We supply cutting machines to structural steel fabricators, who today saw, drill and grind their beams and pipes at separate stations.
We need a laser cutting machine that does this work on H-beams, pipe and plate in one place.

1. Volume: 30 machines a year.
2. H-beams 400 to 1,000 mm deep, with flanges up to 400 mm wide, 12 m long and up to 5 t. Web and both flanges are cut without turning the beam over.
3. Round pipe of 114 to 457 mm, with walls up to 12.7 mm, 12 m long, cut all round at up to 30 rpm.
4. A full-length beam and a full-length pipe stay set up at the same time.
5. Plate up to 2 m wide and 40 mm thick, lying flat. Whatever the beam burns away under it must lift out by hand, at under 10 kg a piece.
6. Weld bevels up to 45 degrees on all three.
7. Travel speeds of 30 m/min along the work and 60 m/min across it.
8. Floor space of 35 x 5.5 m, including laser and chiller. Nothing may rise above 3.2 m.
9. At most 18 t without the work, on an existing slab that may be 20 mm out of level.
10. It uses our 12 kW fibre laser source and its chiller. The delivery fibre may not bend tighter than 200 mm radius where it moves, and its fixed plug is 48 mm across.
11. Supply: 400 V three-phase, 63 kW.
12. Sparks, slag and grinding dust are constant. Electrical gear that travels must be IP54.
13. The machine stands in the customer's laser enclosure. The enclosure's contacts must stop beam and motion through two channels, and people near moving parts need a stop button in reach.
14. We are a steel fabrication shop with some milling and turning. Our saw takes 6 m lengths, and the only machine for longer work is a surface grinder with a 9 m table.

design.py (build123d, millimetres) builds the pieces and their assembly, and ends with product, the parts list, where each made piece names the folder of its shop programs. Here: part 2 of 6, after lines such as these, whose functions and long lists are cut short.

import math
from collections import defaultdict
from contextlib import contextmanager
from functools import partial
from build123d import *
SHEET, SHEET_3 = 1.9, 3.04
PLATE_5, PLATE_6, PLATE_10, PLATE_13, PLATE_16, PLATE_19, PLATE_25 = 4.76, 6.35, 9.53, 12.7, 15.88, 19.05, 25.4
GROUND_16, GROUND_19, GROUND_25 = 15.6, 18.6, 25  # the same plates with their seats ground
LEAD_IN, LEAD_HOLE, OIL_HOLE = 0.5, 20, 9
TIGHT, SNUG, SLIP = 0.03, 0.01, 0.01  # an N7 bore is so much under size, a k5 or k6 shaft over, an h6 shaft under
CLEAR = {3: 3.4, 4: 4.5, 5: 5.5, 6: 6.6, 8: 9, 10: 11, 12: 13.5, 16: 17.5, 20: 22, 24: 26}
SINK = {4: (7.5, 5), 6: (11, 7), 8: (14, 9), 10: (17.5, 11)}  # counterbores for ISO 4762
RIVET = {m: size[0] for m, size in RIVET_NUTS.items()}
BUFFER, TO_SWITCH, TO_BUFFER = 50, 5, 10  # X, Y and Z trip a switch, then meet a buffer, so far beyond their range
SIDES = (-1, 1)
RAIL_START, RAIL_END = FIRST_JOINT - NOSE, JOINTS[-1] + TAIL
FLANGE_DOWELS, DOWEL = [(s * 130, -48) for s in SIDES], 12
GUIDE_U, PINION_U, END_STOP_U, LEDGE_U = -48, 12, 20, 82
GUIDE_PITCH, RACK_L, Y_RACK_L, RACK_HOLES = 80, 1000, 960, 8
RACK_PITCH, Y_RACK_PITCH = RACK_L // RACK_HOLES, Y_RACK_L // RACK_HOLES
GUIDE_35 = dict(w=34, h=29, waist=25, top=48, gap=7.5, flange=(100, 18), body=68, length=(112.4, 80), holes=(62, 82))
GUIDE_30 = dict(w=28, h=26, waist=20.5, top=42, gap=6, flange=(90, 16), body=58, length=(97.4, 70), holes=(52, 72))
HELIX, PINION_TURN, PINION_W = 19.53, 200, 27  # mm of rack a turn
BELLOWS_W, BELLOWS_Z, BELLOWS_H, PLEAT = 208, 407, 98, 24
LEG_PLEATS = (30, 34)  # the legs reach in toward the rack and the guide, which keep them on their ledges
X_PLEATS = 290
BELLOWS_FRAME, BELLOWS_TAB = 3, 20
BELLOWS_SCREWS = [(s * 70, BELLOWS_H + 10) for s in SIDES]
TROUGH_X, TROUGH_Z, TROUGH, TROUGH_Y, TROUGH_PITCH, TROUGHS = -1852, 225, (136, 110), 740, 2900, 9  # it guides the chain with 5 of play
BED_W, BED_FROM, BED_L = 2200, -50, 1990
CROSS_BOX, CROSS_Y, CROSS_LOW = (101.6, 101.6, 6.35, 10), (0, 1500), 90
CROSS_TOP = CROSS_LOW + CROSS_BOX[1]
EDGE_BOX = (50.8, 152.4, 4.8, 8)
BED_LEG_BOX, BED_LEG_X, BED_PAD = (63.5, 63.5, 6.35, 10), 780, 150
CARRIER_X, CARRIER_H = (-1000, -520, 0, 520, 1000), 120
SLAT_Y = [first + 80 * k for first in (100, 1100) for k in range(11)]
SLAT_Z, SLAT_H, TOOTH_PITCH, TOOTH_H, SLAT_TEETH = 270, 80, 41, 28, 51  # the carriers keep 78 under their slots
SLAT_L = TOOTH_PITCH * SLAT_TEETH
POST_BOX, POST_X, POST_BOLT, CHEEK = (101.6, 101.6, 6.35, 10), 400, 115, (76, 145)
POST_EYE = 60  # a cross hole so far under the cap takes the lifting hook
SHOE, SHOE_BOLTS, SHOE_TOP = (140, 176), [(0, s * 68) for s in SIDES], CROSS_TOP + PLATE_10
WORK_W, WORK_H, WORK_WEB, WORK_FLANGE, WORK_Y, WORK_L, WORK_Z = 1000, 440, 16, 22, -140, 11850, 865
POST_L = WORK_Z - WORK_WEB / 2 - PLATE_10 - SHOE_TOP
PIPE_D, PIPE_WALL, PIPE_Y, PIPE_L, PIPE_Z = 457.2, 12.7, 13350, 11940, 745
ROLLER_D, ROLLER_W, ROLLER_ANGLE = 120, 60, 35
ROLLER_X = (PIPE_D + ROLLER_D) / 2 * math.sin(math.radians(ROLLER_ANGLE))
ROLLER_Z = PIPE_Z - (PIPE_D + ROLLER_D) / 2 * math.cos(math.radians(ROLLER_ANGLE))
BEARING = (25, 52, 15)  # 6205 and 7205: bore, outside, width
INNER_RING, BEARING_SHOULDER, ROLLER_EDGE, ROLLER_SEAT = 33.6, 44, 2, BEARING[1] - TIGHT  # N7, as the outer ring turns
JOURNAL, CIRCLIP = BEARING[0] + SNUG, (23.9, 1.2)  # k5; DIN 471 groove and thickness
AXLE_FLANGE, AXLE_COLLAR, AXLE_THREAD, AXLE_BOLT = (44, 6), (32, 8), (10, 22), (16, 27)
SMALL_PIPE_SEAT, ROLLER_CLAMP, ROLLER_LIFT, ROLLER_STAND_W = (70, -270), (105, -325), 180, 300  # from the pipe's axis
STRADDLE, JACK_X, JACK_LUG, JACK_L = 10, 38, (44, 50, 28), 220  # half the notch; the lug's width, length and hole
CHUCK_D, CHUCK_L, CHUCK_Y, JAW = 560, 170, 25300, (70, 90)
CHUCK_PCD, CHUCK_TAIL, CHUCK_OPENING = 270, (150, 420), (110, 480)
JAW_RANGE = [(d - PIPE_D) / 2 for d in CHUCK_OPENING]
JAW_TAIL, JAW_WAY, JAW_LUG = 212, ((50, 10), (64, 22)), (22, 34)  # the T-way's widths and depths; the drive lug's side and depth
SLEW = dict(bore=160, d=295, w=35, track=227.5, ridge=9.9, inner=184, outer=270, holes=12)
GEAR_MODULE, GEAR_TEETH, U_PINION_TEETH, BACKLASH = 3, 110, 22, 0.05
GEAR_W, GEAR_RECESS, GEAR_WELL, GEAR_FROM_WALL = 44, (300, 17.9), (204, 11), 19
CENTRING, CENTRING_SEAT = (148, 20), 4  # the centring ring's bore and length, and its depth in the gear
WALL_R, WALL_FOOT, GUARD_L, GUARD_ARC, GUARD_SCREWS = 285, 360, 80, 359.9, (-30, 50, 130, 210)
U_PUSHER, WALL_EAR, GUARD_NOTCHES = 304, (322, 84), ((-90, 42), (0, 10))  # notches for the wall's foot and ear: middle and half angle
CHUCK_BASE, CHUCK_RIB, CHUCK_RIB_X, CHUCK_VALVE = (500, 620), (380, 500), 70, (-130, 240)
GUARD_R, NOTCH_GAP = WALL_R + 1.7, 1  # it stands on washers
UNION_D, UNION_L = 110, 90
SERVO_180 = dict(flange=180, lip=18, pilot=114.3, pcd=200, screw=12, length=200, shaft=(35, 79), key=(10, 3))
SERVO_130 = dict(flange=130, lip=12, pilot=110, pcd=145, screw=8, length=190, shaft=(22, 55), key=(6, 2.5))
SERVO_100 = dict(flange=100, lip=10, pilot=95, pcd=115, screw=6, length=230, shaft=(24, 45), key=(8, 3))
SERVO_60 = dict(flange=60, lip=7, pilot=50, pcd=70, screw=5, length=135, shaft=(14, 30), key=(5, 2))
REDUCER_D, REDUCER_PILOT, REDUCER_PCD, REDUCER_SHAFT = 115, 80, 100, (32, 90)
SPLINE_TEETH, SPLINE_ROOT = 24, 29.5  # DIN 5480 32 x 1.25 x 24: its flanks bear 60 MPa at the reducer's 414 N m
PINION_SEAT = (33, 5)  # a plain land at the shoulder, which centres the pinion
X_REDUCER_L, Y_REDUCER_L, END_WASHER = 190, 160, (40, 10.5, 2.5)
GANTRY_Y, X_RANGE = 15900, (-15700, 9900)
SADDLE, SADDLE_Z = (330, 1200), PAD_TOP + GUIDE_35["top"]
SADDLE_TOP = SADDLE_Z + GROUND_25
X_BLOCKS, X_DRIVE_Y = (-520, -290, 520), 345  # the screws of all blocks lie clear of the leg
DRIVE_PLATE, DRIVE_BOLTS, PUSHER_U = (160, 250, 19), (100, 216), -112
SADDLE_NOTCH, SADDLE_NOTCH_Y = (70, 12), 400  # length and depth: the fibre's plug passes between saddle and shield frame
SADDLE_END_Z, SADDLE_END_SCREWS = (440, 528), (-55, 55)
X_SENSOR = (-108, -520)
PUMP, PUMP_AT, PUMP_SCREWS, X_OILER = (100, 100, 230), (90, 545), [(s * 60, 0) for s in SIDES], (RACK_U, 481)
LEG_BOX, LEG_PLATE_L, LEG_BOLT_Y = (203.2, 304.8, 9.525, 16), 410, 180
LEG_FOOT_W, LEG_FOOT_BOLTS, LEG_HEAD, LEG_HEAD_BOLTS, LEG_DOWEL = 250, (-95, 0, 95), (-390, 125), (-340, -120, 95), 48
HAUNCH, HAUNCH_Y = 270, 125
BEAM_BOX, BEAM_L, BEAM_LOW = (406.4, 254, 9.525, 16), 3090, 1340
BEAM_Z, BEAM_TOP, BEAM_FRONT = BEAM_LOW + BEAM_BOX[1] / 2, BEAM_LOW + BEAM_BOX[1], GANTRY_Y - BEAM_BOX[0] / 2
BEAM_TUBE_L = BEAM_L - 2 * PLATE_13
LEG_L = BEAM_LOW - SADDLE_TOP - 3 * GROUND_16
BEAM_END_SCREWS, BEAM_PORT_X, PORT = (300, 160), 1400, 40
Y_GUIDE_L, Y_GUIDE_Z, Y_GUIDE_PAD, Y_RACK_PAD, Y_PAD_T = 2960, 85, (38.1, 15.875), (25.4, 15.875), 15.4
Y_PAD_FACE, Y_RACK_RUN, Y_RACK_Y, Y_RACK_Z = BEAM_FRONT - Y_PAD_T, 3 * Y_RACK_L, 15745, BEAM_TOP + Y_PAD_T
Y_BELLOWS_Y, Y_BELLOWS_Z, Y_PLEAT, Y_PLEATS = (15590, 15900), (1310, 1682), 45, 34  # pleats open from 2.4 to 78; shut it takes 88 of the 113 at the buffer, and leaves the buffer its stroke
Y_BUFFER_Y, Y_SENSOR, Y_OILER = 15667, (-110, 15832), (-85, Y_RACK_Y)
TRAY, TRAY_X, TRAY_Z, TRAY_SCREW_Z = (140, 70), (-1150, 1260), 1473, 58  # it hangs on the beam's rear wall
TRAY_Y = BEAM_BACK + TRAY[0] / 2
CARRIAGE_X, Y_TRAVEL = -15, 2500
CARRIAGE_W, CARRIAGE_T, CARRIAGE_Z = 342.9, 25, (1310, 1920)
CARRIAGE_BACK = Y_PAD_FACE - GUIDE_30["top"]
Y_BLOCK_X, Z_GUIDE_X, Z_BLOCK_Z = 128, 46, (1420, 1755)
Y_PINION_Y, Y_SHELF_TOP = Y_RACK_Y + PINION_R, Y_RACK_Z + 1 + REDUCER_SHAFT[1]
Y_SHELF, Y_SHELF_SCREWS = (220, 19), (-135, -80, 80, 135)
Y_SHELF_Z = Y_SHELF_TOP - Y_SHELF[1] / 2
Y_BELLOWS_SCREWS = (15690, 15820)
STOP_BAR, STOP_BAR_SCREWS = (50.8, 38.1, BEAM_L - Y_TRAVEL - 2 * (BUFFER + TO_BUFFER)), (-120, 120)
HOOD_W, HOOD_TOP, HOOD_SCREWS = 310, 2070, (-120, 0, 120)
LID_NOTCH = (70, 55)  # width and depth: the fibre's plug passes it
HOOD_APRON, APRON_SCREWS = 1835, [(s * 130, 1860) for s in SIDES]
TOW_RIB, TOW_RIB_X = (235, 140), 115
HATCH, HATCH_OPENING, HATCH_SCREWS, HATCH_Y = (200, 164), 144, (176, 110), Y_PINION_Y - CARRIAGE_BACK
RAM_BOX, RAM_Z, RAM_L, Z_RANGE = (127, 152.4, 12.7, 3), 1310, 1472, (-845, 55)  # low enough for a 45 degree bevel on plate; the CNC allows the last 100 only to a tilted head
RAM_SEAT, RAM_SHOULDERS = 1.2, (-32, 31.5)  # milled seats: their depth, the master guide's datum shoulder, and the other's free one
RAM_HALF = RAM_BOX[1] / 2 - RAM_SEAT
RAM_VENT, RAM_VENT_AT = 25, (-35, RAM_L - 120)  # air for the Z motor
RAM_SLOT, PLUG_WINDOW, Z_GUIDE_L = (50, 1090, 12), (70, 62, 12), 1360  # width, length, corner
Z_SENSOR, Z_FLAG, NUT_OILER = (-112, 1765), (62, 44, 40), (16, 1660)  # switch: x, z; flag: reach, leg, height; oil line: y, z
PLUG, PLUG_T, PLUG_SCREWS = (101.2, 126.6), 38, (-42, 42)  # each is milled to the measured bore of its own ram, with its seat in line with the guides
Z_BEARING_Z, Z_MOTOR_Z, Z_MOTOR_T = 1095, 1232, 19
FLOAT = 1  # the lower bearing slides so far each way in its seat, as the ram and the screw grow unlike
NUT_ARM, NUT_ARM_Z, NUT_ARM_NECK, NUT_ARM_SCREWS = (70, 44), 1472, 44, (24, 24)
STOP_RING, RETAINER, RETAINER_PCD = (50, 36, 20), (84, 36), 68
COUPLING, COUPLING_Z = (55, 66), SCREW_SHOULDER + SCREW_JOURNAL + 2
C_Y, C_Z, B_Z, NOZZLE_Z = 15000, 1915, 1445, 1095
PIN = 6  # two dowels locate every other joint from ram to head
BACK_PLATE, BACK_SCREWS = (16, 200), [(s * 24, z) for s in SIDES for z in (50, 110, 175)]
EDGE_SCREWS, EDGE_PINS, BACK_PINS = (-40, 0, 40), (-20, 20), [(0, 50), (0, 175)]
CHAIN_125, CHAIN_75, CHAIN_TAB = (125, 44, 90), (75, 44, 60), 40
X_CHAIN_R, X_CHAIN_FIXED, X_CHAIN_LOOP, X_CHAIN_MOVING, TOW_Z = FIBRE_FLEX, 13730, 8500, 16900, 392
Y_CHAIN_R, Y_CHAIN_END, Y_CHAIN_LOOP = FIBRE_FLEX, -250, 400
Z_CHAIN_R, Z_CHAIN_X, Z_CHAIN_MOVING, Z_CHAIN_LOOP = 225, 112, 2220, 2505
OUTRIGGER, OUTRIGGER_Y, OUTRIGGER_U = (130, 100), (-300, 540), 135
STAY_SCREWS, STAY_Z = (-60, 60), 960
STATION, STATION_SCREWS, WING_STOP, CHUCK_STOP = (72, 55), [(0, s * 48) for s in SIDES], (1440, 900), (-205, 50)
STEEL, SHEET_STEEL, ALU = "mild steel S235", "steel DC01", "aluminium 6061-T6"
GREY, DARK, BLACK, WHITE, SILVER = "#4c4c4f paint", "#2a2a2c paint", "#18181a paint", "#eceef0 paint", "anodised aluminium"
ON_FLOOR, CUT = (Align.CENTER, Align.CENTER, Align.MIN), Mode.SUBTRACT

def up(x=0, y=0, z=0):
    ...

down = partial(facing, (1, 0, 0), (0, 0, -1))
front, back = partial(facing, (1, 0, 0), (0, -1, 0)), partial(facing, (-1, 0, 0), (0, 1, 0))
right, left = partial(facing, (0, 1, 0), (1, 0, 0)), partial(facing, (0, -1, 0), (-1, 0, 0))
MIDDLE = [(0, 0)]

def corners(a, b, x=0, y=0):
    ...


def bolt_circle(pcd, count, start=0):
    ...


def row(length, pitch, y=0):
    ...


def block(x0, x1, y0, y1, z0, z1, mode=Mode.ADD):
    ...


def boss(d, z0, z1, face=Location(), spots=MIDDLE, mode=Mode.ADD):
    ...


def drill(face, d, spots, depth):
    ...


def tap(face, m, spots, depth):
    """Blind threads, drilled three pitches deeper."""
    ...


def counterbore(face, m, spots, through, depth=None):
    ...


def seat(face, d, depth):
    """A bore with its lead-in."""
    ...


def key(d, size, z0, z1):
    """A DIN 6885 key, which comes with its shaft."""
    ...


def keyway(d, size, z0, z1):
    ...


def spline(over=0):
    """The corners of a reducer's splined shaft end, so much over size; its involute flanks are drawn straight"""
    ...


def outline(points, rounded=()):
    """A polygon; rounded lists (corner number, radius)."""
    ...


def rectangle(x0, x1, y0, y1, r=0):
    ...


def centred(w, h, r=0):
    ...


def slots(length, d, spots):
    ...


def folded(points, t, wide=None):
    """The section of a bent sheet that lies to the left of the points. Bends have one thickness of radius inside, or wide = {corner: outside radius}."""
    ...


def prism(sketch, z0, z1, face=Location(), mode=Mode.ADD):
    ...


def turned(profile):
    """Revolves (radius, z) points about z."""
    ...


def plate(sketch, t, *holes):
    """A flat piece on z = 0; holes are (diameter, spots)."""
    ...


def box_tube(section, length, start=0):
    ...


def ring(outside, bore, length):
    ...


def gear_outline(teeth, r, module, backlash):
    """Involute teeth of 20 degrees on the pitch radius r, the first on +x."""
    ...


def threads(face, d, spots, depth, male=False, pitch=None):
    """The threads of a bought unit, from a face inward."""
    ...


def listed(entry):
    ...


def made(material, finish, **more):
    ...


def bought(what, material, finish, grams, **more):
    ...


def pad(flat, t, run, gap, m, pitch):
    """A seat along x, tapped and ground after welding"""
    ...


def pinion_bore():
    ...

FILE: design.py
def bellows(length, pleats, depths, x0, x1, top, low0, low1, screws, tab):
    """A pleated arch along z, its legs at x0 and x1 ending at low0 and low1, with a frame and a screw tab at each end."""
    def arch(insets, walls, z):  # like the pleats' depths, for the two legs and the roof
        (a, b, c), (u, v, w) = (x0 + insets[0], x1 - insets[1], top - insets[2]), walls
        points = [(a, low0), (a, c), (b, c), (b, low1), (b - v, low1), (b - v, c - w), (a + u, c - w), (a + u, low0)]
        return Wire.make_polygon([(x, y, z) for x, y in points])

    cloth, step = 1, (length - 2 * BELLOWS_FRAME) / (2 * pleats)
    crest, trough = (0, 0, 0), [depth - cloth for depth in depths]
    with BuildPart() as frame:
        extrude(Face(arch(crest, [depth + 1 for depth in depths], 0)), BELLOWS_FRAME, dir=(0, 0, 1))
        block(x0, x1, top, top + tab, 0, BELLOWS_FRAME)
        drill(up(z=BELLOWS_FRAME), CLEAR[6], screws, BELLOWS_FRAME)
    folds = Solid.make_loft([arch(crest if k % 2 else trough, [cloth] * 3, BELLOWS_FRAME + k * step) for k in range(2 * pleats + 1)], ruled=True)
    with BuildPart() as cover:
        add([folds, frame.part, Pos(0, 0, length - BELLOWS_FRAME) * frame.part], clean=False)
    return cover.part


SADDLE_ENDS = [GANTRY_Y + s * (SADDLE[1] / 2 + PLATE_10) for s in SIDES]
CLOTH = "fireproof coated fabric"


def rail_bellows(length):
    return bellows(length, X_PLEATS, (*LEG_PLEATS, PLEAT), -BELLOWS_W / 2, BELLOWS_W / 2, BELLOWS_H, 0, 0, BELLOWS_SCREWS, BELLOWS_TAB)


@bought("pleated fabric way cover 208 x 98, 1.7 to 28 m, front run", CLOTH, "#39393b fabric", 21000)
def make_front_bellows():
    return rail_bellows(SADDLE_ENDS[0] - RAIL_START)


@bought("pleated fabric way cover 208 x 98, 1.7 to 28 m, rear run", CLOTH, "#39393b fabric", 21000)
def make_rear_bellows():
    return rail_bellows(RAIL_END - SADDLE_ENDS[1])


BEAM_BELLOWS_SCREWS = [(y - GANTRY_Y, Y_SHELF_Z - BEAM_Z) for y in Y_BELLOWS_SCREWS]


def beam_bellows(length):
    (y0, y1), (z0, z1) = Y_BELLOWS_Y, Y_BELLOWS_Z
    return bellows(length, Y_PLEATS, [Y_PLEAT] * 3, y0 - GANTRY_Y, y1 - GANTRY_Y, z1 - BEAM_Z, z0 - BEAM_Z, BEAM_TOP + 1 - BEAM_Z, BEAM_BELLOWS_SCREWS, Y_SHELF_TOP - z1)


@bought("pleated fabric way cover 310 x 372, left run", CLOTH, "#333335 fabric", 3500)
def make_left_bellows():
    return beam_bellows((BEAM_L - CARRIAGE_W) / 2 + CARRIAGE_X)


@bought("pleated fabric way cover 310 x 372, right run", CLOTH, "#333335 fabric", 3500)
def make_right_bellows():
    return beam_bellows((BEAM_L - CARRIAGE_W) / 2 - CARRIAGE_X)


def chain_screws(size):
    return [s * (size[0] / 2 - 12) for s in SIDES]


def chain(size, path, tabs):
    """Side links and cross bars along a path in the x-y plane that starts and ends at its -x side; tabs: the side (1 up, -1 down) of each end's screw tab."""
    w, t, pitch = size
    count = round(path.length / pitch)

    def point(link, across):
        way = path.tangent_at(link / count)
        return tuple(path.position_at(link / count) + Vector(-way.Y, way.X) * across)[:2]

    def edge(s):
        notched = [point(k + f, s * (t / 2 - cut)) for k in range(1, count) for f, cut in ((-0.08, 0), (0, 7), (0.08, 0))]
        return [point(0, s * t / 2), *notched, point(count, s * t / 2)]

    side = outline(edge(1) + edge(-1)[::-1])
    bars = [Face(Wire.make_polygon([point(k + f, s * a) for f, a in ((0.2, t / 2 - 1), (0.8, t / 2 - 1), (0.8, t / 2 - 4), (0.2, t / 2 - 4))])) for k in range(count) for s in SIDES]
    with BuildPart() as links:
        prism(side, -w / 2, 4 - w / 2)
        prism(side, w / 2 - 4, w / 2)
        add([Solid.extrude(Pos(0, 0, 2 - w / 2) * bar, (0, 0, w - 4)) for bar in bars])
        for end, s in zip((path.position_at(0), path.position_at(1)), tabs):
            block(end.X - CHAIN_TAB, end.X + 8, end.Y + s * t / 2, end.Y + s * (t / 2 - 4), -w / 2, w / 2)
            with Locations((end.X - CHAIN_TAB - 5, end.Y + s * (t / 2 - 2))), Locations(*[(0, 0, z - w / 2) for z, _ in row(w, 12.5)]):
                Box(14, 4, 7)  # the comb to which each cable is tied for strain relief
            drill(back(end.X - CHAIN_TAB / 2, end.Y + t / 2), CLEAR[6], [(0, z) for z in chain_screws(size)], t)
    return links.part


def hairpin(loop, r, *rest):
    """From the origin out to a half turn at x = loop, and back through the other points."""
    with BuildLine() as path:
        Line((0, 0), (loop, 0))
        ThreePointArc((loop, 0), (loop + r, r), (loop, 2 * r))
        Polyline((loop, 2 * r), *rest)
    return Wire(path.edges())


# The upper run of the long chain sinks onto the lower one, glides there, and rises to the tow arm: (y, height over the lower run)
X_CHAIN_RUN = [(X_CHAIN_LOOP + 300, 2 * X_CHAIN_R), (X_CHAIN_LOOP + 3000, 48), (X_CHAIN_FIXED, 48), (X_CHAIN_MOVING - 300, TOW_Z - TROUGH_Z - SHEET_3), (X_CHAIN_MOVING, TOW_Z - TROUGH_Z - SHEET_3)]


@bought("gliding energy chain 125 x 44, R200, with links at the moving end that bend back to R400", "PA6-GF30", "black plastic", 32000)
def make_x_chain():
    return chain(CHAIN_125, hairpin(X_CHAIN_FIXED - X_CHAIN_LOOP, X_CHAIN_R, *[(X_CHAIN_FIXED - y, z) for y, z in X_CHAIN_RUN]), (-1, -1))


@bought("energy chain 125 x 44, R200", "PA6-GF30", "black plastic", 4200)
def make_y_chain():
    return chain((*CHAIN_125[:2], 60), hairpin(Y_CHAIN_LOOP - Y_CHAIN_END, Y_CHAIN_R, (0, 2 * Y_CHAIN_R)), (-1, -1))


@bought("energy chain 75 x 44, R225", "PA6-GF30", "black plastic", 2300)
def make_z_chain():
    fixed = HOOD_TOP + 2
    return chain(CHAIN_75, hairpin(Z_CHAIN_LOOP - fixed, Z_CHAIN_R, (Z_CHAIN_MOVING - fixed, 2 * Z_CHAIN_R)), (1, -1))


# ---------------------------------------------------------------- slat beds and work
@made(STEEL, BLACK)
def make_bed_cross_tube():
    return box_tube(CROSS_BOX, BED_W, -BED_W / 2)


@made(STEEL, BLACK)
def make_bed_edge_tube():
    return box_tube(EDGE_BOX, BED_L, BED_FROM)


@made(STEEL, BLACK)
def make_bed_leg():
    with BuildPart() as leg:
        add(box_tube(BED_LEG_BOX, CROSS_LOW - PLATE_10))
        drill(front(0, -BED_LEG_BOX[1] / 2, 40), 4.5, MIDDLE, BED_LEG_BOX[2])  # vent
    return leg.part


@made(STEEL, BLACK)
def make_bed_pad():
    return plate(centred(BED_PAD, BED_PAD, 10), PLATE_10, (CLEAR[12], corners(BED_PAD - 40, BED_PAD - 40)[::3]))  # floor anchors


@made(STEEL, DARK)
def make_slat_carrier():
    with BuildPart() as carrier:
        prism(rectangle(BED_FROM, BED_FROM + BED_L, 0, CARRIER_H), 0, PLATE_6)
        with Locations(*[(y, SLAT_Z - CROSS_TOP) for y in SLAT_Y]):
            Box(PLATE_5 + 0.44, CARRIER_H, PLATE_6, align=(Align.CENTER, Align.MIN, Align.MIN), mode=CUT)
    return carrier.part


@made(STEEL, "#242426 steel")
def make_slat():
    teeth = [(x - SLAT_L / 2 + u, z) for x, _ in row(SLAT_L, TOOTH_PITCH) for u, z in ((-1.5, SLAT_H), (1.5, SLAT_H), (TOOTH_PITCH / 2, SLAT_H - TOOTH_H))]
    return plate(outline([(SLAT_L / 2, 0), (-SLAT_L / 2, 0), (-SLAT_L / 2, SLAT_H - TOOTH_H), *teeth]), PLATE_5)


@made(STEEL, BLACK)
def make_post():
    with BuildPart() as post:
        add(box_tube(POST_BOX, POST_L))
        drill(right(POST_BOX[0] / 2), CLEAR[16], [(0, POST_BOLT), (0, POST_L - POST_EYE)], POST_BOX[0])
    return post.part


@made(STEEL, BLACK)
def make_post_cap():
    return plate(centred(*POST_BOX[:2], POST_BOX[3]), PLATE_10)


@made(STEEL, BLACK)
def make_post_shoe():  # two clamp the cross tube between them, 75 to 445 from the middle, to suit the beam's web
    return plate(centred(*SHOE, 10), PLATE_10, (CLEAR[16], SHOE_BOLTS))


@made(STEEL, BLACK)
def make_post_cheek():
    w, h = CHEEK
    return plate(outline([(-w / 2, 0), (w / 2, 0), (w / 2, h), (-w / 2, h)], [(2, 15), (3, 15)]), PLATE_10, (CLEAR[16], [(0, POST_BOLT)]))


@bought("welded H-beam 1000 x 440, the work", "steel", "#d9dcdf paint", 3224000, prop=True)
def make_h_beam():
    with BuildPart() as beam:
        with BuildSketch():
            Rectangle(WORK_W, WORK_H)
            with Locations(*[(0, s * (WORK_H + WORK_WEB) / 2) for s in SIDES]):
                RectangleRounded(WORK_W - 2 * WORK_FLANGE, WORK_H, 16, mode=CUT)
        extrude(amount=WORK_L)
    return beam.part


@bought("steel pipe 457 x 12.7, the work", "steel", "#e4e6e8 paint", 1662000, prop=True)
def make_pipe():
    return ring(PIPE_D, PIPE_D - 2 * PIPE_WALL, PIPE_L)


# ---------------------------------------------------------------- pipe unit
ROLLER_CLAMPS = [(s * ROLLER_CLAMP[0], ROLLER_CLAMP[1]) for s in SIDES]


@made(STEEL, BLACK)
def make_roller_stand():  # origin on the pipe's axis; clamped on a cross tube by two shoes, it comes off for plate work
    w, low, top = ROLLER_STAND_W / 2, SHOE_TOP - PIPE_Z, ROLLER_CLAMP[1] + 35
    half = [(STRADDLE, low + CARRIER_H), (STRADDLE, low), (w, low), (w, top)]
    return plate(outline(half + [(-x, z) for x, z in half[::-1]], [(0, 8), (3, 20), (4, 20), (7, 8)]), PLATE_16, (CLEAR[20], ROLLER_CLAMPS))


@made(STEEL, BLACK)
def make_roller_carrier():
    """Its jack screw lifts it on its stand until the pipe lies on the chuck's axis: 457 to 356 with the rollers in the outer holes, 324 to 110 in the inner"""
    w, low, z, clamp = ROLLER_STAND_W / 2, SHOE_TOP + 6 - PIPE_Z, ROLLER_Z - PIPE_Z, ROLLER_CLAMP[1]
    half = [(45, SMALL_PIPE_SEAT[1] + 20), (ROLLER_X - 35, z + 35), (ROLLER_X + 35, z + 35), (ROLLER_X + 35, z - 25), (w, clamp + 25), (w, low), (STRADDLE, low), (STRADDLE, low + CARRIER_H)]
    seats = [(s * x, v) for s in SIDES for x, v in ((ROLLER_X, z), SMALL_PIPE_SEAT)]
    with BuildPart() as carrier:
        add(plate(outline(half + [(-x, v) for x, v in half[::-1]], [(7, 8), (8, 8), *((k, 15) for k in (0, 1, 2, 3, 4, 11, 12, 13, 14, 15))]), PLATE_16, (CLEAR[16], seats)))
        with BuildSketch(), Locations(*[(x, v - ROLLER_LIFT / 2) for x, v in ROLLER_CLAMPS]):
            SlotCenterToCenter(ROLLER_LIFT + 6, CLEAR[20], rotation=90)
        extrude(amount=PLATE_16, mode=CUT)
    return carrier.part


@made(STEEL, BLACK)
def make_jack_lug():
    w, l, hole = JACK_LUG
    return plate(outline([(-w / 2, 0), (w / 2, 0), (w / 2, l), (-w / 2, l)], [(2, 10), (3, 10)]), PLATE_16, (16, [(0, hole)]))


AXLE_END = AXLE_COLLAR[1] + ROLLER_W + 0.1  # the washer seats on the axle, and leaves the bearings their play


@made("steel C45", "bright steel")
def make_roller_axle():
    (flange, t), (collar, high), c = AXLE_FLANGE, AXLE_COLLAR, LEAD_IN
    with BuildPart() as axle:
        turned([(0, 0), (flange / 2, 0), (flange / 2, t), (collar / 2, t), (collar / 2, high), (JOURNAL / 2, high), (JOURNAL / 2, AXLE_END - c), (JOURNAL / 2 - c, AXLE_END), (0, AXLE_END)])
        tap(up(z=AXLE_END), AXLE_THREAD[0], MIDDLE, AXLE_THREAD[1])
        tap(down(), AXLE_BOLT[0], MIDDLE, AXLE_BOLT[1])
    return axle.part


@made("steel C45", "blackened steel")
def make_roller():
    with BuildPart() as roller:
        boss(ROLLER_D, 0, ROLLER_W)
        chamfer(roller.edges().filter_by(GeomType.CIRCLE), ROLLER_EDGE)
        drill(up(z=ROLLER_W), BEARING_SHOULDER, MIDDLE, ROLLER_W)
        for end in (up(z=ROLLER_W), down()):
            seat(end, ROLLER_SEAT, BEARING[2])
    return roller.part


@listed({"bought": "BEARING 6205"})
def make_bearing_inner_ring():
    return ring(INNER_RING, BEARING[0], BEARING[2])


@listed({"bought": "BEARING 6205"})
def make_bearing_outer_ring():
    return ring(BEARING[1], INNER_RING + 0.1, BEARING[2])


U_CENTRES = GEAR_MODULE * (GEAR_TEETH + U_PINION_TEETH) / 2


@made(STEEL, DARK)
def make_headstock_base():
    return plate(centred(*CHUCK_BASE, 15), PLATE_16, (5, [(CHUCK_VALVE[0], CHUCK_VALVE[1] + v) for _, v in VALVE_SCREWS]), (CLEAR[20], corners(*(a - 80 for a in CHUCK_BASE))))  # the last for floor anchors


@made(STEEL, DARK)
def make_headstock_wall():
    with BuildPart() as wall:
        boss(2 * WALL_R, 0, GROUND_25)
        block(-WALL_FOOT / 2, WALL_FOOT / 2, PLATE_16 - PIPE_Z, 0, 0, GROUND_25)
        block(0, WALL_EAR[0], -WALL_EAR[1] / 2, WALL_EAR[1] / 2, 0, GROUND_25)
        face = up(z=GROUND_25)
        drill(face, 244, MIDDLE, GROUND_25)
        drill(face, 80, [(U_CENTRES, 0)], GROUND_25)
        drill(face, 10, bolt_circle(SLEW["outer"], SLEW["holes"], 15), GROUND_25)
        drill(face, 12, corners(*DRIVE_BOLTS, U_CENTRES), GROUND_25)
        drill(face * Pos(U_PUSHER, 0), 8, PUSHER_SCREWS, GROUND_25)
        drill(face * Pos(*CHUCK_STOP), 6, STATION_SCREWS, GROUND_25)
        for angle in GUARD_SCREWS:
            tap(Rot(0, 0, angle) * right(WALL_R, 0, GROUND_25 / 2), 6, MIDDLE, 14)
    return wall.part


@made(SHEET_STEEL, WHITE)
def make_gear_guard():  # rolled right round the gears, from the headstock's wall over the chuck's rim
    with BuildPart() as guard:
        with BuildSketch(Plane(Rot(0, 0, 90 - GUARD_ARC / 2) * front())):
            add(rectangle(GUARD_R, GUARD_R + SHEET, -GROUND_25, GUARD_L))
        revolve(axis=Axis.Z, revolution_arc=GUARD_ARC)
        for middle, half in GUARD_NOTCHES:
            with BuildSketch(Plane(Rot(0, 0, middle - half) * front())):
                add(rectangle(WALL_R, GUARD_R + 2 * SHEET, -GROUND_25, NOTCH_GAP))
            revolve(axis=Axis.Z, revolution_arc=2 * half, mode=CUT)
        for angle in GUARD_SCREWS:
            drill(Rot(0, 0, angle) * right(GUARD_R + SHEET, 0, -GROUND_25 / 2), CLEAR[6], MIDDLE, 2 * SHEET)
    return guard.part


@made(STEEL, DARK)
def make_headstock_rib():
    l, h = CHUCK_RIB
    return plate(outline([(15, 0), (l, 0), (l, 30), (30, h), (0, h), (0, 15)]), PLATE_16, (5, [(FIELD_DRIVE_AT[0], FIELD_DRIVE_AT[1] + v) for _, v in drive_screws(FIELD_DRIVE)]))


UNION_Y = CHUCK_Y + CHUCK_L + CHUCK_TAIL[1]
UNION_SCREWS = [(s * 18, -35) for s in SIDES]


@made(STEEL, DARK)
def make_union_stay():  # keeps the rotary union from turning
    return plate(rectangle(-35, 35, PLATE_16 - PIPE_Z, -20), PLATE_10, (CLEAR[8], UNION_SCREWS))


SLEWING = "bolted crossed roller bearing 160 x 295 x 35, static 173 kN"


@bought(SLEWING, "bearing steel", "ground steel", 6546)
def make_spindle_bearing_outer_ring():
    p, v, w = SLEW["track"] / 2 + 0.1, SLEW["ridge"], SLEW["w"]
    with BuildPart() as outer:
        turned([(p, 0), (SLEW["d"] / 2, 0), (SLEW["d"] / 2, w), (p, w), (p, w / 2 + v), (p + v, w / 2), (p, w / 2 - v)])
        counterbore(up(z=w), 10, bolt_circle(SLEW["outer"], SLEW["holes"], 15), w)
    return outer.part


@bought(SLEWING, "bearing steel", "ground steel", 4854, threads=threads(up(z=SLEW["w"]), 10, bolt_circle(SLEW["inner"], SLEW["holes"]), SLEW["w"]))
def make_spindle_bearing_inner_ring():
    p, v, w = SLEW["track"] / 2, SLEW["ridge"], SLEW["w"]
    with BuildPart() as inner:
        turned([(SLEW["bore"] / 2, 0), (p, 0), (p, w / 2 - v), (p + v, w / 2), (p, w / 2 + v), (p, w), (SLEW["bore"] / 2, w)])
        drill(up(z=w), 10, bolt_circle(SLEW["inner"], SLEW["holes"]), w)
    return inner.part


GEAR_R, GEAR_SEAT, GEAR_HUB = GEAR_MODULE * GEAR_TEETH / 2, SLEW["w"] - GEAR_FROM_WALL, 212


@made("alloy steel 42CrMo4", "bright steel")
def make_ring_gear():  # dished: its rim overhangs the bearing, its hub sits on the inner ring
    with BuildPart() as gear:
        prism(gear_outline(GEAR_TEETH, GEAR_R, GEAR_MODULE, BACKLASH), 0, GEAR_W)
        drill(down(), GEAR_RECESS[0], MIDDLE, GEAR_RECESS[1])
        drill(up(z=GEAR_W), GEAR_WELL[0], MIDDLE, GEAR_WELL[1])  # for the screws' heads
        seat(up(z=GEAR_W - GEAR_WELL[1]), CHUCK_TAIL[0], GEAR_W)
        seat(down(z=GEAR_RECESS[1]), SLEW["bore"], CENTRING_SEAT)
        drill(up(z=GEAR_W), CLEAR[10], bolt_circle(SLEW["inner"], SLEW["holes"]), GEAR_W)
        drill(up(z=GEAR_W), 12, bolt_circle(CHUCK_PCD, 8, 22.5), GEAR_W)
    return gear.part


@made(STEEL, "ground steel")
def make_gear_spacer():  # lets the gear touch the inner ring only
    with BuildPart() as spacer:
        add(ring(GEAR_HUB, SLEW["bore"] + 1, GEAR_RECESS[1] - GEAR_SEAT))
        drill(up(z=GEAR_RECESS[1]), CLEAR[10], bolt_circle(SLEW["inner"], SLEW["holes"]), GEAR_RECESS[1])
    return spacer.part


CENTRING_D = SLEW["bore"] + TIGHT, SLEW["bore"] - 2 * SLIP  # pressed into the gear, a slip fit in the bearing


@made("steel C45", "bright steel")
def make_centring_ring():  # pilots the gear, and with it the chuck, in the spindle bearing's bore
    (tight, slip), (bore, length), c = (d / 2 for d in CENTRING_D), CENTRING, LEAD_IN
    relief = length - CENTRING_SEAT - 1
    with BuildPart() as pilot:
        turned([(bore / 2, 0), (slip - c, 0), (slip, c), (slip, relief - 1), (tight, relief), (tight, length - c), (tight - c, length), (bore / 2, length)])
    return pilot.part


@made("alloy steel 42CrMo4", "bright steel")
def make_chuck_pinion():
    with BuildPart() as pinion:
        prism(gear_outline(U_PINION_TEETH, U_CENTRES - GEAR_R, GEAR_MODULE, BACKLASH), 0, PINION_W)
        pinion_bore()
    return pinion.part


CHUCK = "pneumatic self-centring four-jaw pipe chuck 560 with an air cylinder for each jaw, grips 110 to 470, opens to 480, 6 kN a jaw, with rotary union, 6 bar"


@bought(CHUCK, "steel", WHITE, 145000)
def make_chuck_body():
    r, (tail, long), ((neck, lip), (tee, depth)) = CHUCK_D / 2, CHUCK_TAIL, JAW_WAY
    with BuildPart() as chuck:
        turned([(0, -long - 60), (20, -long - 60), (20, 1 - long), (tail / 2 - 3, 1 - long), (tail / 2 - 3, -22), (tail / 2 - 0.02, -20), (tail / 2 - 0.02, 0), (r, 0), (r, 70), (r - 6, 70), (r - 6, 80), (r, 80), (r, CHUCK_L - 10), (r - 10, CHUCK_L), (0, CHUCK_L)])
        drill(up(z=CHUCK_L), CLEAR[12], bolt_circle(CHUCK_PCD, 8, 22.5), CHUCK_L)
        drill(up(z=CHUCK_L), 22, bolt_circle(CHUCK_PCD, 8, 22.5), CHUCK_L - 100)
        with Locations((0, 0, CHUCK_L)), PolarLocations(JAW_TAIL + JAW_RANGE[0], 4):
            outward = (Align.MIN, Align.CENTER, Align.CENTER)
            Box(r, neck + 0.1, 2 * depth, align=outward, mode=CUT)  # jaw ways
            with Locations((0, 0, -(lip + depth) / 2)):
                Box(r, tee + 0.1, depth - lip + 0.1, align=outward, mode=CUT)
            Box(JAW_LUG[0] + JAW_RANGE[1] - JAW_RANGE[0], JAW_LUG[0] + 1, 2 * JAW_LUG[1] + 1, align=outward, mode=CUT)  # its ends stop the drive lug
    return chuck.part


@bought(CHUCK, "hardened steel", "blackened steel", 3200)
def make_chuck_jaw():  # closed on the pipe; its air cylinder slides it by the lug underneath
    (neck, lip), (tee, depth), (lug, low), sole = *JAW_WAY, JAW_LUG, CHUCK_L + 0.1
    with BuildPart() as jaw:
        block(PIPE_D / 2, CHUCK_D / 2, -JAW[0] / 2, JAW[0] / 2, sole, CHUCK_L + JAW[1])
        chamfer(jaw.edges().filter_by(Axis.Y).group_by(Axis.Z)[-1], 8)
        block(JAW_TAIL, CHUCK_D / 2, -neck / 2, neck / 2, CHUCK_L - lip, sole)
        block(JAW_TAIL, CHUCK_D / 2, -tee / 2, tee / 2, CHUCK_L - depth, CHUCK_L - lip)
        block(JAW_TAIL, JAW_TAIL + lug, -lug / 2, lug / 2, CHUCK_L - low, CHUCK_L - depth)
    return jaw.part


@bought(CHUCK, "aluminium", SILVER, 2200, threads=threads(up(z=UNION_L), 8, UNION_SCREWS, 16))
def make_rotary_union():
    with BuildPart() as union:
        boss(UNION_D, 0, UNION_L)
        boss(22, 0, UNION_D / 2 + 16, back(), [(0, 25), (0, 60)])  # air ports
        drill(down(), 40.1, MIDDLE, 60.1)
        drill(up(z=UNION_L), 8, UNION_SCREWS, 16)
    return union.part


# ---------------------------------------------------------------- servo motors and reducers
def motor_screws(size):
    return bolt_circle(size["pcd"], 4, 45)


def motor_plug(size):
    """Where the one cable for power, brake and encoder plugs in."""
    return -size["flange"] / 2, 0, size["length"] - 16


def servo_case(size):
    """The flange's face lies on z = 0, the shaft points down."""
    a, length, (d, _) = size["flange"], size["length"], size["shaft"]
    with BuildPart() as case:
        prism(centred(a - 2, a - 2), size["lip"], length - 34)
        with Locations((0, 0, size["lip"])), PolarLocations(size["pcd"] / 2 - size["screw"], 4, 45):
            Box(a, a, length, align=(Align.MIN, Align.CENTER, Align.MIN), mode=CUT)  # room for the screws
        prism(centred(a, a, a / 16), 0, size["lip"])
        boss(size["pilot"] - 0.04, -3, 0)
        boss(0.6 * a, length - 34, length)  # encoder
        boss(22, 0, a / 2, left(z=motor_plug(size)[2]))  # keyed socket
        drill(up(z=size["lip"]), CLEAR[size["screw"]], motor_screws(size), size["lip"] + 3)
        boss(d + 0.1, -3, length - 20, mode=CUT)
        boss(0.5 * a + 1, 19.9, length - 49.9, mode=CUT)
    return case.part


def servo_rotor(size, under=0):
    d, long = size["shaft"]
    with BuildPart() as rotor:
        boss(d - under, -long, size["length"] - 21)
        chamfer(rotor.edges().sort_by(Axis.Z)[0], LEAD_IN)
        boss(0.5 * size["flange"], 20, size["length"] - 50)
        key(d, size["key"], 2 - long, -0.35 * long)
    return rotor.part


MOTOR_180 = "AC servo motor 3 kW, 19 N m, 1500 rpm, 400 V 11 A, absolute encoder"
MOTOR_130 = "AC servo motor 1.8 kW, 5.7 N m, 3000 rpm, 400 V 6 A, absolute encoder"
MOTOR_100 = "AC servo motor 2 kW, 6.4 N m, 3000 rpm, 400 V 6 A, absolute encoder, 24 V brake"
MOTOR_60 = "AC servo motor 400 W, 1.27 N m, 3000 rpm, 400 V 1.4 A, absolute encoder, 24 V brake"


@bought(MOTOR_180, "aluminium", "black paint", 13000)
def make_large_servo():
    return servo_case(SERVO_180)


@bought(MOTOR_180, "steel", "bright steel", 5000)
def make_large_servo_rotor():
    return servo_rotor(SERVO_180)


@bought(MOTOR_130, "aluminium", "black paint", 6000)
def make_y_servo():
    return servo_case(SERVO_130)

@bought(MOTOR_130, "steel", "bright steel", 2200)
def make_y_servo_rotor():
    return servo_rotor(SERVO_130)


@bought(MOTOR_100, "aluminium", "black paint", 5200)
def make_z_servo():
    return servo_case(SERVO_100)


@bought(MOTOR_100, "steel", "bright steel", 1700)
def make_z_servo_rotor():
    return servo_rotor(SERVO_100)


@bought(MOTOR_60, "aluminium", "#b9bbbe paint", 1350)
def make_c_servo():
    return servo_case(SERVO_60)


@bought(MOTOR_60, "aluminium", "black paint", 1350)
def make_b_servo():
    return servo_case(SERVO_60)


@bought(MOTOR_60, "steel", "bright steel", 400)
def make_wrist_servo_rotor():
    return servo_rotor(SERVO_60, SLIP)


REDUCER_SCREWS = bolt_circle(REDUCER_PCD, 4, 45)


def reducer_case(motor, length):
    """The output face lies on z = 0, the motor stands on top."""
    a, (d, long) = motor["flange"], motor["shaft"]
    with BuildPart() as case:
        boss(REDUCER_PILOT - 0.04, -5, 0)
        boss(60, -40, -5)
        boss(REDUCER_D, 0, length - 24)
        prism(centred(a, a, a / 16), length - 24, length)
        drill(down(), 10, REDUCER_SCREWS, 20)
        drill(up(z=length), motor["screw"], motor_screws(motor), 24)
        drill(up(z=length), motor["pilot"], MIDDLE, 4)
        drill(up(z=length), d + 20.1, MIDDLE, long + 6.1)
        boss(40.1, -40, length, mode=CUT)
        boss(90.2, 24.9, 60.1, mode=CUT)
    return case.part


def reducer_input(motor, length):
    d, long = motor["shaft"]
    with BuildPart() as hub:
        boss(d + 20, length - long - 6, length - 10)
        boss(20, 60.5, length - long - 6)  # sun shaft
        drill(up(z=length), d, MIDDLE, long + 1)
        keyway(d, motor["key"], length - long - 1, length)
    return hub.part


def reducer_threads(motor, length):
    return threads(down(), 10, REDUCER_SCREWS, 20) + threads(up(z=length), motor["screw"], motor_screws(motor), 24)


PLANETARY, PLANETARY_RATIO = "planetary reducer 115 with input clamp hub and splined shaft, 10 to 1, 230 N m rated, 414 N m accelerating, 3 arcmin", 10
SHAFT_END = 0.5 - REDUCER_SHAFT[1]  # inside the pinion, which a washer clamps against the shoulder
CENTRE_THREAD = (10, MIDDLE, 22)  # DIN 332 DS M10


@bought(PLANETARY, "steel", "grey steel", 7500, threads=reducer_threads(SERVO_180, X_REDUCER_L))
def make_large_reducer():
    return reducer_case(SERVO_180, X_REDUCER_L)


@bought(PLANETARY, "steel", "bright steel", 900)
def make_large_reducer_input():
    return reducer_input(SERVO_180, X_REDUCER_L)


@bought(PLANETARY, "steel", "grey steel", 5500, threads=reducer_threads(SERVO_130, Y_REDUCER_L))
def make_y_reducer():
    return reducer_case(SERVO_130, Y_REDUCER_L)


@bought(PLANETARY, "steel", "bright steel", 450)
def make_y_reducer_input():
    return reducer_input(SERVO_130, Y_REDUCER_L)


@bought(PLANETARY, "steel", "bright steel", 2200, threads=threads(down(z=SHAFT_END), *CENTRE_THREAD))
def make_reducer_output():
    r, shoulder = SPLINE_ROOT / 2 - 0.2, PINION_W - REDUCER_SHAFT[1]
    with BuildPart() as shaft:
        turned([(0, SHAFT_END), (r - 1, SHAFT_END), (r, SHAFT_END + 1), (r, shoulder), (20, shoulder), (20, 25), (45, 25), (45, 60), (0, 60)])
        prism(outline(spline(SNUG)), SHAFT_END + 1.5, shoulder)
        boss(PINION_SEAT[0] + SNUG, shoulder - PINION_SEAT[1] + LEAD_IN, shoulder)
        tap(down(z=SHAFT_END), *CENTRE_THREAD)
    return shaft.part


# ---------------------------------------------------------------- gantry
X_BLOCK_SCREWS = [spot for y in X_BLOCKS for spot in corners(*GUIDE_35["holes"][::-1], GUIDE_U, y)]
LEG_FOOT_SCREWS = [(x, s * LEG_BOLT_Y) for x in LEG_FOOT_BOLTS for s in SIDES]
LEG_HEAD_SCREWS = [(x, s * LEG_BOLT_Y) for x in LEG_HEAD_BOLTS for s in SIDES]
LEG_FOOT_DOWELS, LEG_HEAD_DOWELS = [(s * LEG_DOWEL, s * LEG_BOLT_Y) for s in SIDES], [(-230, s * LEG_BOLT_Y) for s in SIDES]
PUSHER_SCREWS = [(0, s * 25) for s in SIDES]
OUTRIGGER_SCREWS = [(0, s * 28) for s in SIDES]


@made(STEEL, DARK)
def make_saddle():
    top = up(z=GROUND_25)
    with BuildPart() as saddle:
        prism(centred(*SADDLE, 5), 0, GROUND_25)
        prism(centred(2 * SADDLE_NOTCH[1], SADDLE_NOTCH[0], 8), 0, GROUND_25, up(-SADDLE[0] / 2, SADDLE_NOTCH_Y), CUT)
        drill(top, CLEAR[10], X_BLOCK_SCREWS, GROUND_25)
        drill(top, 16, LEG_FOOT_SCREWS, GROUND_25)
        drill(top, DOWEL, LEG_FOOT_DOWELS, GROUND_25)
        drill(top, 90, [(PINION_U, X_DRIVE_Y)], GROUND_25)
        drill(top, 12, corners(*DRIVE_BOLTS, PINION_U, X_DRIVE_Y), GROUND_25)
        drill(top * Pos(PUSHER_U, X_DRIVE_Y), 8, PUSHER_SCREWS, GROUND_25)
        drill(top, 10, [(s * OUTRIGGER_U, y + v) for s in SIDES for y in OUTRIGGER_Y for _, v in OUTRIGGER_SCREWS], GROUND_25)
        drill(top, 18, [X_SENSOR], GROUND_25)
        drill(top, OIL_HOLE, [X_OILER], GROUND_25)
        tap(top * Pos(*PUMP_AT), 6, PUMP_SCREWS, 14)
        tap(front(0, -SADDLE[1] / 2, GROUND_25 / 2), 8, [(x, 0) for x in SADDLE_END_SCREWS], 18)
        tap(back(0, SADDLE[1] / 2, GROUND_25 / 2), 8, [(x, 0) for x in SADDLE_END_SCREWS], 18)
    return saddle.part


SADDLE_END_HOLES = [(x, SADDLE_Z + GROUND_25 / 2 - BELLOWS_Z) for x in SADDLE_END_SCREWS]


@made(STEEL, DARK)
def make_saddle_end():
    return plate(rectangle(-SADDLE[0] / 2, SADDLE[0] / 2, *(z - BELLOWS_Z for z in SADDLE_END_Z), 5), PLATE_10, (CLEAR[8], SADDLE_END_HOLES), (6, BELLOWS_SCREWS))


@made("steel C45", "blackened steel")
def make_drive_plate():  # its wide holes let the mesh be set
    w, l, t = DRIVE_PLATE
    with BuildPart() as base:
        prism(centred(w, l, 10), 0, t)
        seat(up(z=t), REDUCER_PILOT, t)
        counterbore(down(), 10, REDUCER_SCREWS, t)
        drill(up(z=t), 15, corners(*DRIVE_BOLTS), t)
    return base.part


@made(STEEL, "blackened steel")
def make_mesh_block():  # its screw pushes the pinion into the rack
    with BuildPart() as pusher:
        add(plate(centred(PLATE_25, 76), PLATE_25, (CLEAR[8], PUSHER_SCREWS)))
        drill(right(PLATE_25 / 2, 0, PLATE_25 / 2), 10, MIDDLE, PLATE_25)
    return pusher.part


@made(STEEL, DARK)
def make_leg_tube():
    with BuildPart() as tube:
        add(box_tube(LEG_BOX, LEG_L))
        drill(right(LEG_BOX[0] / 2, 0, STAY_Z - SADDLE_TOP - GROUND_16), 8, [(y, 0) for y in STAY_SCREWS], LEG_BOX[2])
    return tube.part


@made(STEEL, DARK)
def make_leg_foot():
    return plate(centred(LEG_FOOT_W, LEG_PLATE_L, 8), GROUND_16, (CLEAR[16], LEG_FOOT_SCREWS), (DOWEL, LEG_FOOT_DOWELS))


def leg_head(bolt):
    return plate(rectangle(*LEG_HEAD, -LEG_PLATE_L / 2, LEG_PLATE_L / 2, 8), GROUND_16, (bolt, LEG_HEAD_SCREWS), (DOWEL, LEG_HEAD_DOWELS))


@made(STEEL, DARK)
def make_leg_head():
    return leg_head(CLEAR[12])


@made(STEEL, DARK)
def make_beam_seat():
    return leg_head(12)


@made(STEEL, DARK)
def make_haunch():
    return plate(outline([(0, -12), (0, -HAUNCH), (-12, -HAUNCH), (-HAUNCH, -12), (-HAUNCH, 0), (-12, 0)]), PLATE_10)


@made(STEEL, DARK)
def make_crossbeam():  # along z, with x toward the rear and y up
    w, h, wall, _ = BEAM_BOX
    with BuildPart() as beam:
        add(box_tube(BEAM_BOX, BEAM_TUBE_L, -BEAM_TUBE_L / 2))
        drill(right(w / 2), PORT, [(0, s * BEAM_PORT_X) for s in SIDES], wall)  # cable way to the far motor
        drill(right(w / 2, TRAY_Z + TRAY_SCREW_Z - BEAM_Z), 6, [(0, x) for x in TRAY_SCREWS], wall)
    return beam.part


TRAY_SCREWS, TRAY_SLOT = range(TRAY_X[0] + 55, TRAY_X[1], 460), 9


@made(STEEL, DARK)
def make_beam_closure():
    return plate(centred(*BEAM_BOX[:2], BEAM_BOX[3]), PLATE_13, (8, corners(*BEAM_END_SCREWS)), (120, MIDDLE))


@made(STEEL, "ground steel")
def make_beam_guide_pad():
    return pad(Y_GUIDE_PAD, Y_PAD_T, Y_GUIDE_L, 10, 8, GUIDE_PITCH)


@made(STEEL, "ground steel")
def make_beam_rack_pad():
    return pad(Y_RACK_PAD, Y_PAD_T, Y_RACK_RUN, 0, 6, Y_RACK_PITCH)


@made(STEEL, WHITE)
def make_beam_end_cover():
    shape = rectangle(Y_BELLOWS_Y[0] - GANTRY_Y - 5, BEAM_BOX[0] / 2 + 30, Y_BELLOWS_Z[0] - BEAM_Z - 5, Y_SHELF_TOP + 3 - BEAM_Z, 12)
    return plate(shape, PLATE_10, (CLEAR[8], corners(*BEAM_END_SCREWS)), (CLEAR[10], [(Y_BUFFER_Y - GANTRY_Y, 0)]), (6, BEAM_BELLOWS_SCREWS))


@made(SHEET_STEEL, DARK)
def make_chain_tray():
    w, h = TRAY
    with BuildPart() as tray:
        prism(folded([(-w / 2, h), (-w / 2, 0), (w / 2, 0), (w / 2, h)], SHEET_3), *TRAY_X, right())
        drill(up(z=SHEET_3), CLEAR[6], [(Y_CHAIN_END - CHAIN_TAB / 2, y) for y in chain_screws(CHAIN_125)], SHEET_3)
        prism(slots(TRAY_SLOT, CLEAR[6], [(x, 0) for x in TRAY_SCREWS]), -SHEET_3, 0, front(0, -w / 2, TRAY_SCREW_Z), CUT)
    return tray.part


# ---------------------------------------------------------------- carriage
Y_BLOCK_AT = corners(2 * Y_BLOCK_X, 2 * Y_GUIDE_Z, 0, BEAM_Z)
Z_BLOCK_AT = [(s * Z_GUIDE_X, z) for z in Z_BLOCK_Z for s in SIDES]
Y_BLOCK_SCREWS = [spot for at in Y_BLOCK_AT for spot in corners(*GUIDE_30["holes"], *at)]
Z_BLOCK_SCREWS = [spot for at in Z_BLOCK_AT for spot in corners(*GUIDE_30["holes"][::-1], *at)]
NUT_ARM_HOLES = corners(*NUT_ARM_SCREWS, 0, NUT_ARM_Z + NUT_ARM[1] / 2)


@made(ALU, SILVER)
def make_carriage_plate():  # z looks forward, y is the height above the floor
    face, behind = up(z=CARRIAGE_T), Rot(0, 180, 0)
    with BuildPart() as carriage:
        prism(rectangle(-CARRIAGE_W / 2, CARRIAGE_W / 2, *CARRIAGE_Z), 0, CARRIAGE_T)
        counterbore(face, 10, Y_BLOCK_SCREWS + [(x, BEAM_Z) for x in STOP_BAR_SCREWS], CARRIAGE_T)
        counterbore(face, 8, [(x, Y_SHELF_Z) for x in Y_SHELF_SCREWS], CARRIAGE_T)
        drill(face, CLEAR[6], APRON_SCREWS, CARRIAGE_T)
        drill(face, SINK[8][0], APRON_SCREWS, SINK[6][1])  # wide enough for the router's cutter
        counterbore(behind, 10, Z_BLOCK_SCREWS + NUT_ARM_HOLES, CARRIAGE_T)
        drill(face, 18, [Z_SENSOR], CARRIAGE_T)
        drill(face, OIL_HOLE, [(0, NUT_OILER[1])], CARRIAGE_T)
    return carriage.part


@made(ALU, SILVER)
def make_stop_bar():
    w, t, length = STOP_BAR
    with BuildPart() as bar:
        prism(centred(length, w), 0, t)
        tap(up(z=t), 10, [(x, 0) for x in STOP_BAR_SCREWS], 22)
    return bar.part


@made(ALU, SILVER)
def make_motor_shelf():  # y runs back from the carriage plate
    (depth, t), axis = Y_SHELF, Y_PINION_Y - CARRIAGE_BACK
    with BuildPart() as shelf:
        prism(rectangle(-CARRIAGE_W / 2, CARRIAGE_W / 2, 0, depth), 0, t)
        seat(up(0, axis, t), REDUCER_PILOT, t)
        counterbore(down(0, axis), 10, REDUCER_SCREWS, t)
        drill(up(Y_SENSOR[0], Y_SENSOR[1] - CARRIAGE_BACK, t), 18, MIDDLE, t)
        drill(up(Y_OILER[0], Y_OILER[1] - CARRIAGE_BACK, t), OIL_HOLE, MIDDLE, t)
        drill(up(0, NUT_OILER[0], t), OIL_HOLE, MIDDLE, t)
        tap(front(z=t / 2), 8, [(x, 0) for x in Y_SHELF_SCREWS], 22)
        tap(back(0, depth, t / 2), 5, [(x, 0) for x in HOOD_SCREWS], 12)
        for s, edge in zip(SIDES, (left, right)):
            tap(edge(s * CARRIAGE_W / 2, 0, t / 2), 6, [(s * (y - CARRIAGE_BACK), 0) for y in Y_BELLOWS_SCREWS], 14)
    return shelf.part


Y_TOW_Z = TRAY_Z + SHEET_3 + 2 * Y_CHAIN_R
HOOD_PORT = (100, Y_TOW_Z + CHAIN_125[1] / 2, 170, 56)  # in its left side: y, z, width, height; the fibre's plug passes its grommet


@made(SHEET_STEEL, WHITE)
def make_hood():
    w, depth, (y, z, pw, ph) = HOOD_W / 2, Y_SHELF[0] + SHEET, HOOD_PORT
    with BuildPart() as hood:
        prism(folded([(w, SHEET_3 + 1), (w, depth), (-w, depth), (-w, SHEET_3 + 1)], SHEET), Y_SHELF_TOP, HOOD_TOP - SHEET_3)
        block(10 - w, w - 10, Y_SHELF[0], depth, Y_SHELF_TOP - Y_SHELF[1], Y_SHELF_TOP)
        drill(back(0, depth, Y_SHELF_Z), CLEAR[5], [(x, 0) for x in HOOD_SCREWS], SHEET)
        prism(centred(pw, ph, 8), -SHEET, 0, left(-w, y, z), CUT)
        drill(left(-w, HATCH_Y, Y_SHELF_TOP + Y_REDUCER_L - 30), 14, MIDDLE, SHEET)  # key for the reducer's clamp hub
        block(-w, w, 0, 8, HOOD_TOP - 8, HOOD_TOP, CUT)  # clears the lid's bend
    return hood.part


@made(SHEET_STEEL, WHITE)
def make_hood_lid():
    with BuildPart() as lid:
        prism(folded([(Y_SHELF[0] + SHEET, HOOD_TOP), (0, HOOD_TOP), (0, HOOD_APRON)], SHEET_3), -HOOD_W / 2, HOOD_W / 2, right())
        block(Z_CHAIN_X - LID_NOTCH[0] / 2, Z_CHAIN_X + LID_NOTCH[0] / 2, 0, LID_NOTCH[1], HOOD_TOP - 8, HOOD_TOP, CUT)  # into the chain
        drill(front(Z_CHAIN_X, 0, HOOD_TOP + 2 - CHAIN_TAB / 2), 6, [(x, 0) for x in chain_screws(CHAIN_75)], SHEET_3)
        drill(front(), RIVET[6], APRON_SCREWS, SHEET_3)
        prism(centred(HATCH_OPENING, HATCH_OPENING, 6), -SHEET_3, 0, up(0, HATCH_Y, HOOD_TOP), CUT)
        drill(up(0, HATCH_Y, HOOD_TOP), RIVET[5], corners(*HATCH_SCREWS), SHEET_3)
    return lid.part


@made(SHEET_STEEL, WHITE)
def make_hood_hatch():  # the Y motor lifts out here, with chains and cables left in place
    return plate(centred(*HATCH, 6), SHEET, (CLEAR[5], corners(*HATCH_SCREWS)))


@bought("rubber edge grommet strip for a 2 mm panel", "rubber", "black rubber", 12, flexible=True)
def make_port_grommet():
    w, h = HOOD_PORT[2:]
    with BuildPart() as strip:
        prism(centred(w, h, 8), 0, SHEET)
        for z in (-2, SHEET):
            prism(centred(w + 3, h + 3, 9.5), z, z + 2)
        prism(centred(w - 4, h - 4, 6), -2, SHEET + 2, mode=CUT)
    return strip.part


@made(STEEL, WHITE)
def make_y_tow_arm():
    y0, y1, x = Y_SHELF[0] + SHEET, TRAY_Y - CARRIAGE_BACK, Y_CHAIN_END - CARRIAGE_X - CHAIN_TAB / 2
    with BuildPart() as arm:
        prism(folded([(y1 + 70, Y_TOW_Z), (y0, Y_TOW_Z), (y0, Y_TOW_Z - TOW_RIB[1] - 20)], PLATE_5), -130, 130, right())
        block(x - CHAIN_TAB / 2, -130, y1 - 70, y1 + 70, Y_TOW_Z - PLATE_5, Y_TOW_Z)
        drill(up(x, y1, Y_TOW_Z), CLEAR[6], [(0, y) for y in chain_screws(CHAIN_125)], PLATE_5)
    return arm.part


@made(STEEL, WHITE)
def make_tow_rib():  # under the Y tow arm
    l, h = TOW_RIB
    return plate(outline([(0, -10), (0, -h), (15, -h), (l, -15), (l, 0), (10, 0)]), PLATE_5)


# ---------------------------------------------------------------- ram
PLUG_LEVELS = (PLUG_T / 2, Z_BEARING_Z + PLUG_T / 2)
MOTOR_SEAT_SCREWS = [(s * 24, Z_MOTOR_Z - Z_MOTOR_T / 2 - 2) for s in SIDES]
Z_TOW_SCREWS = [(y, Z_CHAIN_MOVING - CHAIN_TAB / 2 - RAM_Z) for y in (-45, 15)]
RAM_LID_SCREWS = [(0, s * (RAM_BOX[1] - RAM_BOX[2]) / 2) for s in SIDES]
WRIST_SEAT = (C_Z - RAM_Z - 1, C_Z - RAM_Z + BACK_PLATE[1] + 1)
Z_FLAGS = [Z_SENSOR[1] - RAM_Z - end - s * (TO_SWITCH + Z_FLAG[2] / 2) for s, end in zip(SIDES, Z_RANGE)]
FLAG_SCREWS = [(Z_FLAG[1] - 14 - RAM_HALF, s * 10) for s in SIDES]


@made(ALU, "#dfe1e4 paint")
def make_ram():
    w, d, wall, _ = RAM_BOX
    with BuildPart() as ram:
        add(box_tube(RAM_BOX, RAM_L))
        rear, face = back(0, d / 2), front(0, -d / 2, C_Z - RAM_Z)
        prism(rectangle(-RAM_SLOT[0] / 2, RAM_SLOT[0] / 2, -20, *RAM_SLOT[1:]), -wall, 0, rear, CUT)  # way for the nut arm
        for s, shoulder in zip(SIDES, RAM_SHOULDERS):  # the guides' seats, and parallel to them the wrist's
            block(shoulder, s * w, RAM_HALF, d, 0, RAM_L, CUT)
        block(-w, w, -RAM_HALF, -d, *WRIST_SEAT, CUT)
        prism(centred(PLUG_WINDOW[0], 2 * PLUG_WINDOW[1], PLUG_WINDOW[2]), -wall, 0, left(-w / 2, 0, RAM_L), CUT)  # room for fingers round the motor's M23 plug
        drill(rear, 8, [(s * Z_GUIDE_X, z) for s in SIDES for z, _ in row(Z_GUIDE_L, GUIDE_PITCH)], wall)
        for side in (left(-w / 2), right(w / 2)):
            drill(side, CLEAR[8], [(y, z) for y in PLUG_SCREWS for z in PLUG_LEVELS], wall)
            drill(side, CLEAR[6], MOTOR_SEAT_SCREWS, wall)
        drill(face, 8, BACK_SCREWS, wall)
        drill(face, PIN, BACK_PINS, wall)
        drill(front(0, -d / 2), RAM_VENT, [RAM_VENT_AT], wall)
        drill(right(w / 2), 6, Z_TOW_SCREWS, wall)
        drill(left(-w / 2), 5, [(y, z + v) for z in Z_FLAGS for y, v in FLAG_SCREWS], wall)
        drill(left(-w / 2), 25, [(0, COUPLING_Z + COUPLING[1] - 22)], wall)  # key for the coupling
        tap(up(z=RAM_L), 5, RAM_LID_SCREWS, 12)
    return ram.part


@made(SHEET_STEEL, WHITE)
def make_z_flag():  # trips the Z limit switch
    (reach, leg, h), x = Z_FLAG, -RAM_BOX[0] / 2
    with BuildPart() as flag:
        prism(folded([(x, RAM_HALF - leg), (x, RAM_HALF), (x - reach, RAM_HALF)], SHEET_3), -h / 2, h / 2)
        drill(left(x - SHEET_3), CLEAR[5], FLAG_SCREWS, SHEET_3)
    return flag.part


@made(SHEET_STEEL, WHITE)
def make_ram_lid():
    return plate(centred(RAM_BOX[0], RAM_BOX[1] + 4, 3), SHEET_3, (CLEAR[5], RAM_LID_SCREWS))


def ram_plug(depth, bore):
    """A block in the ram with a bearing seat from above"""
    with BuildPart() as plug:
        prism(centred(*PLUG, 6), 0, PLUG_T)
        seat(up(z=PLUG_T), BEARING[1], depth)
        drill(up(z=PLUG_T), BEARING_SHOULDER, MIDDLE, depth + 2)
        drill(up(z=PLUG_T), bore, MIDDLE, PLUG_T)
        tap(up(z=PLUG_T), 5, bolt_circle(RETAINER_PCD, 4), 14)
        for side in (left(-PLUG[0] / 2), right(PLUG[0] / 2)):
            tap(side, 8, [(y, PLUG_T / 2) for y in PLUG_SCREWS], 20)
    return plug.part


@made(ALU, SILVER)
def make_fixed_bearing_block():
    return ram_plug(2 * BEARING[2], STOP_RING[1])  # its floor backs the whole stop ring


@made(ALU, SILVER)
def make_floating_bearing_block():
    return ram_plug(BEARING[2] + 2 * FLOAT, BEARING_SHOULDER)


@made(STEEL, "zinc steel")
def make_bearing_retainer():
    with BuildPart() as retainer:
        add(ring(*RETAINER, PLATE_5))
        drill(up(z=PLATE_5), CLEAR[5], bolt_circle(RETAINER_PCD, 4), PLATE_5)
    return retainer.part
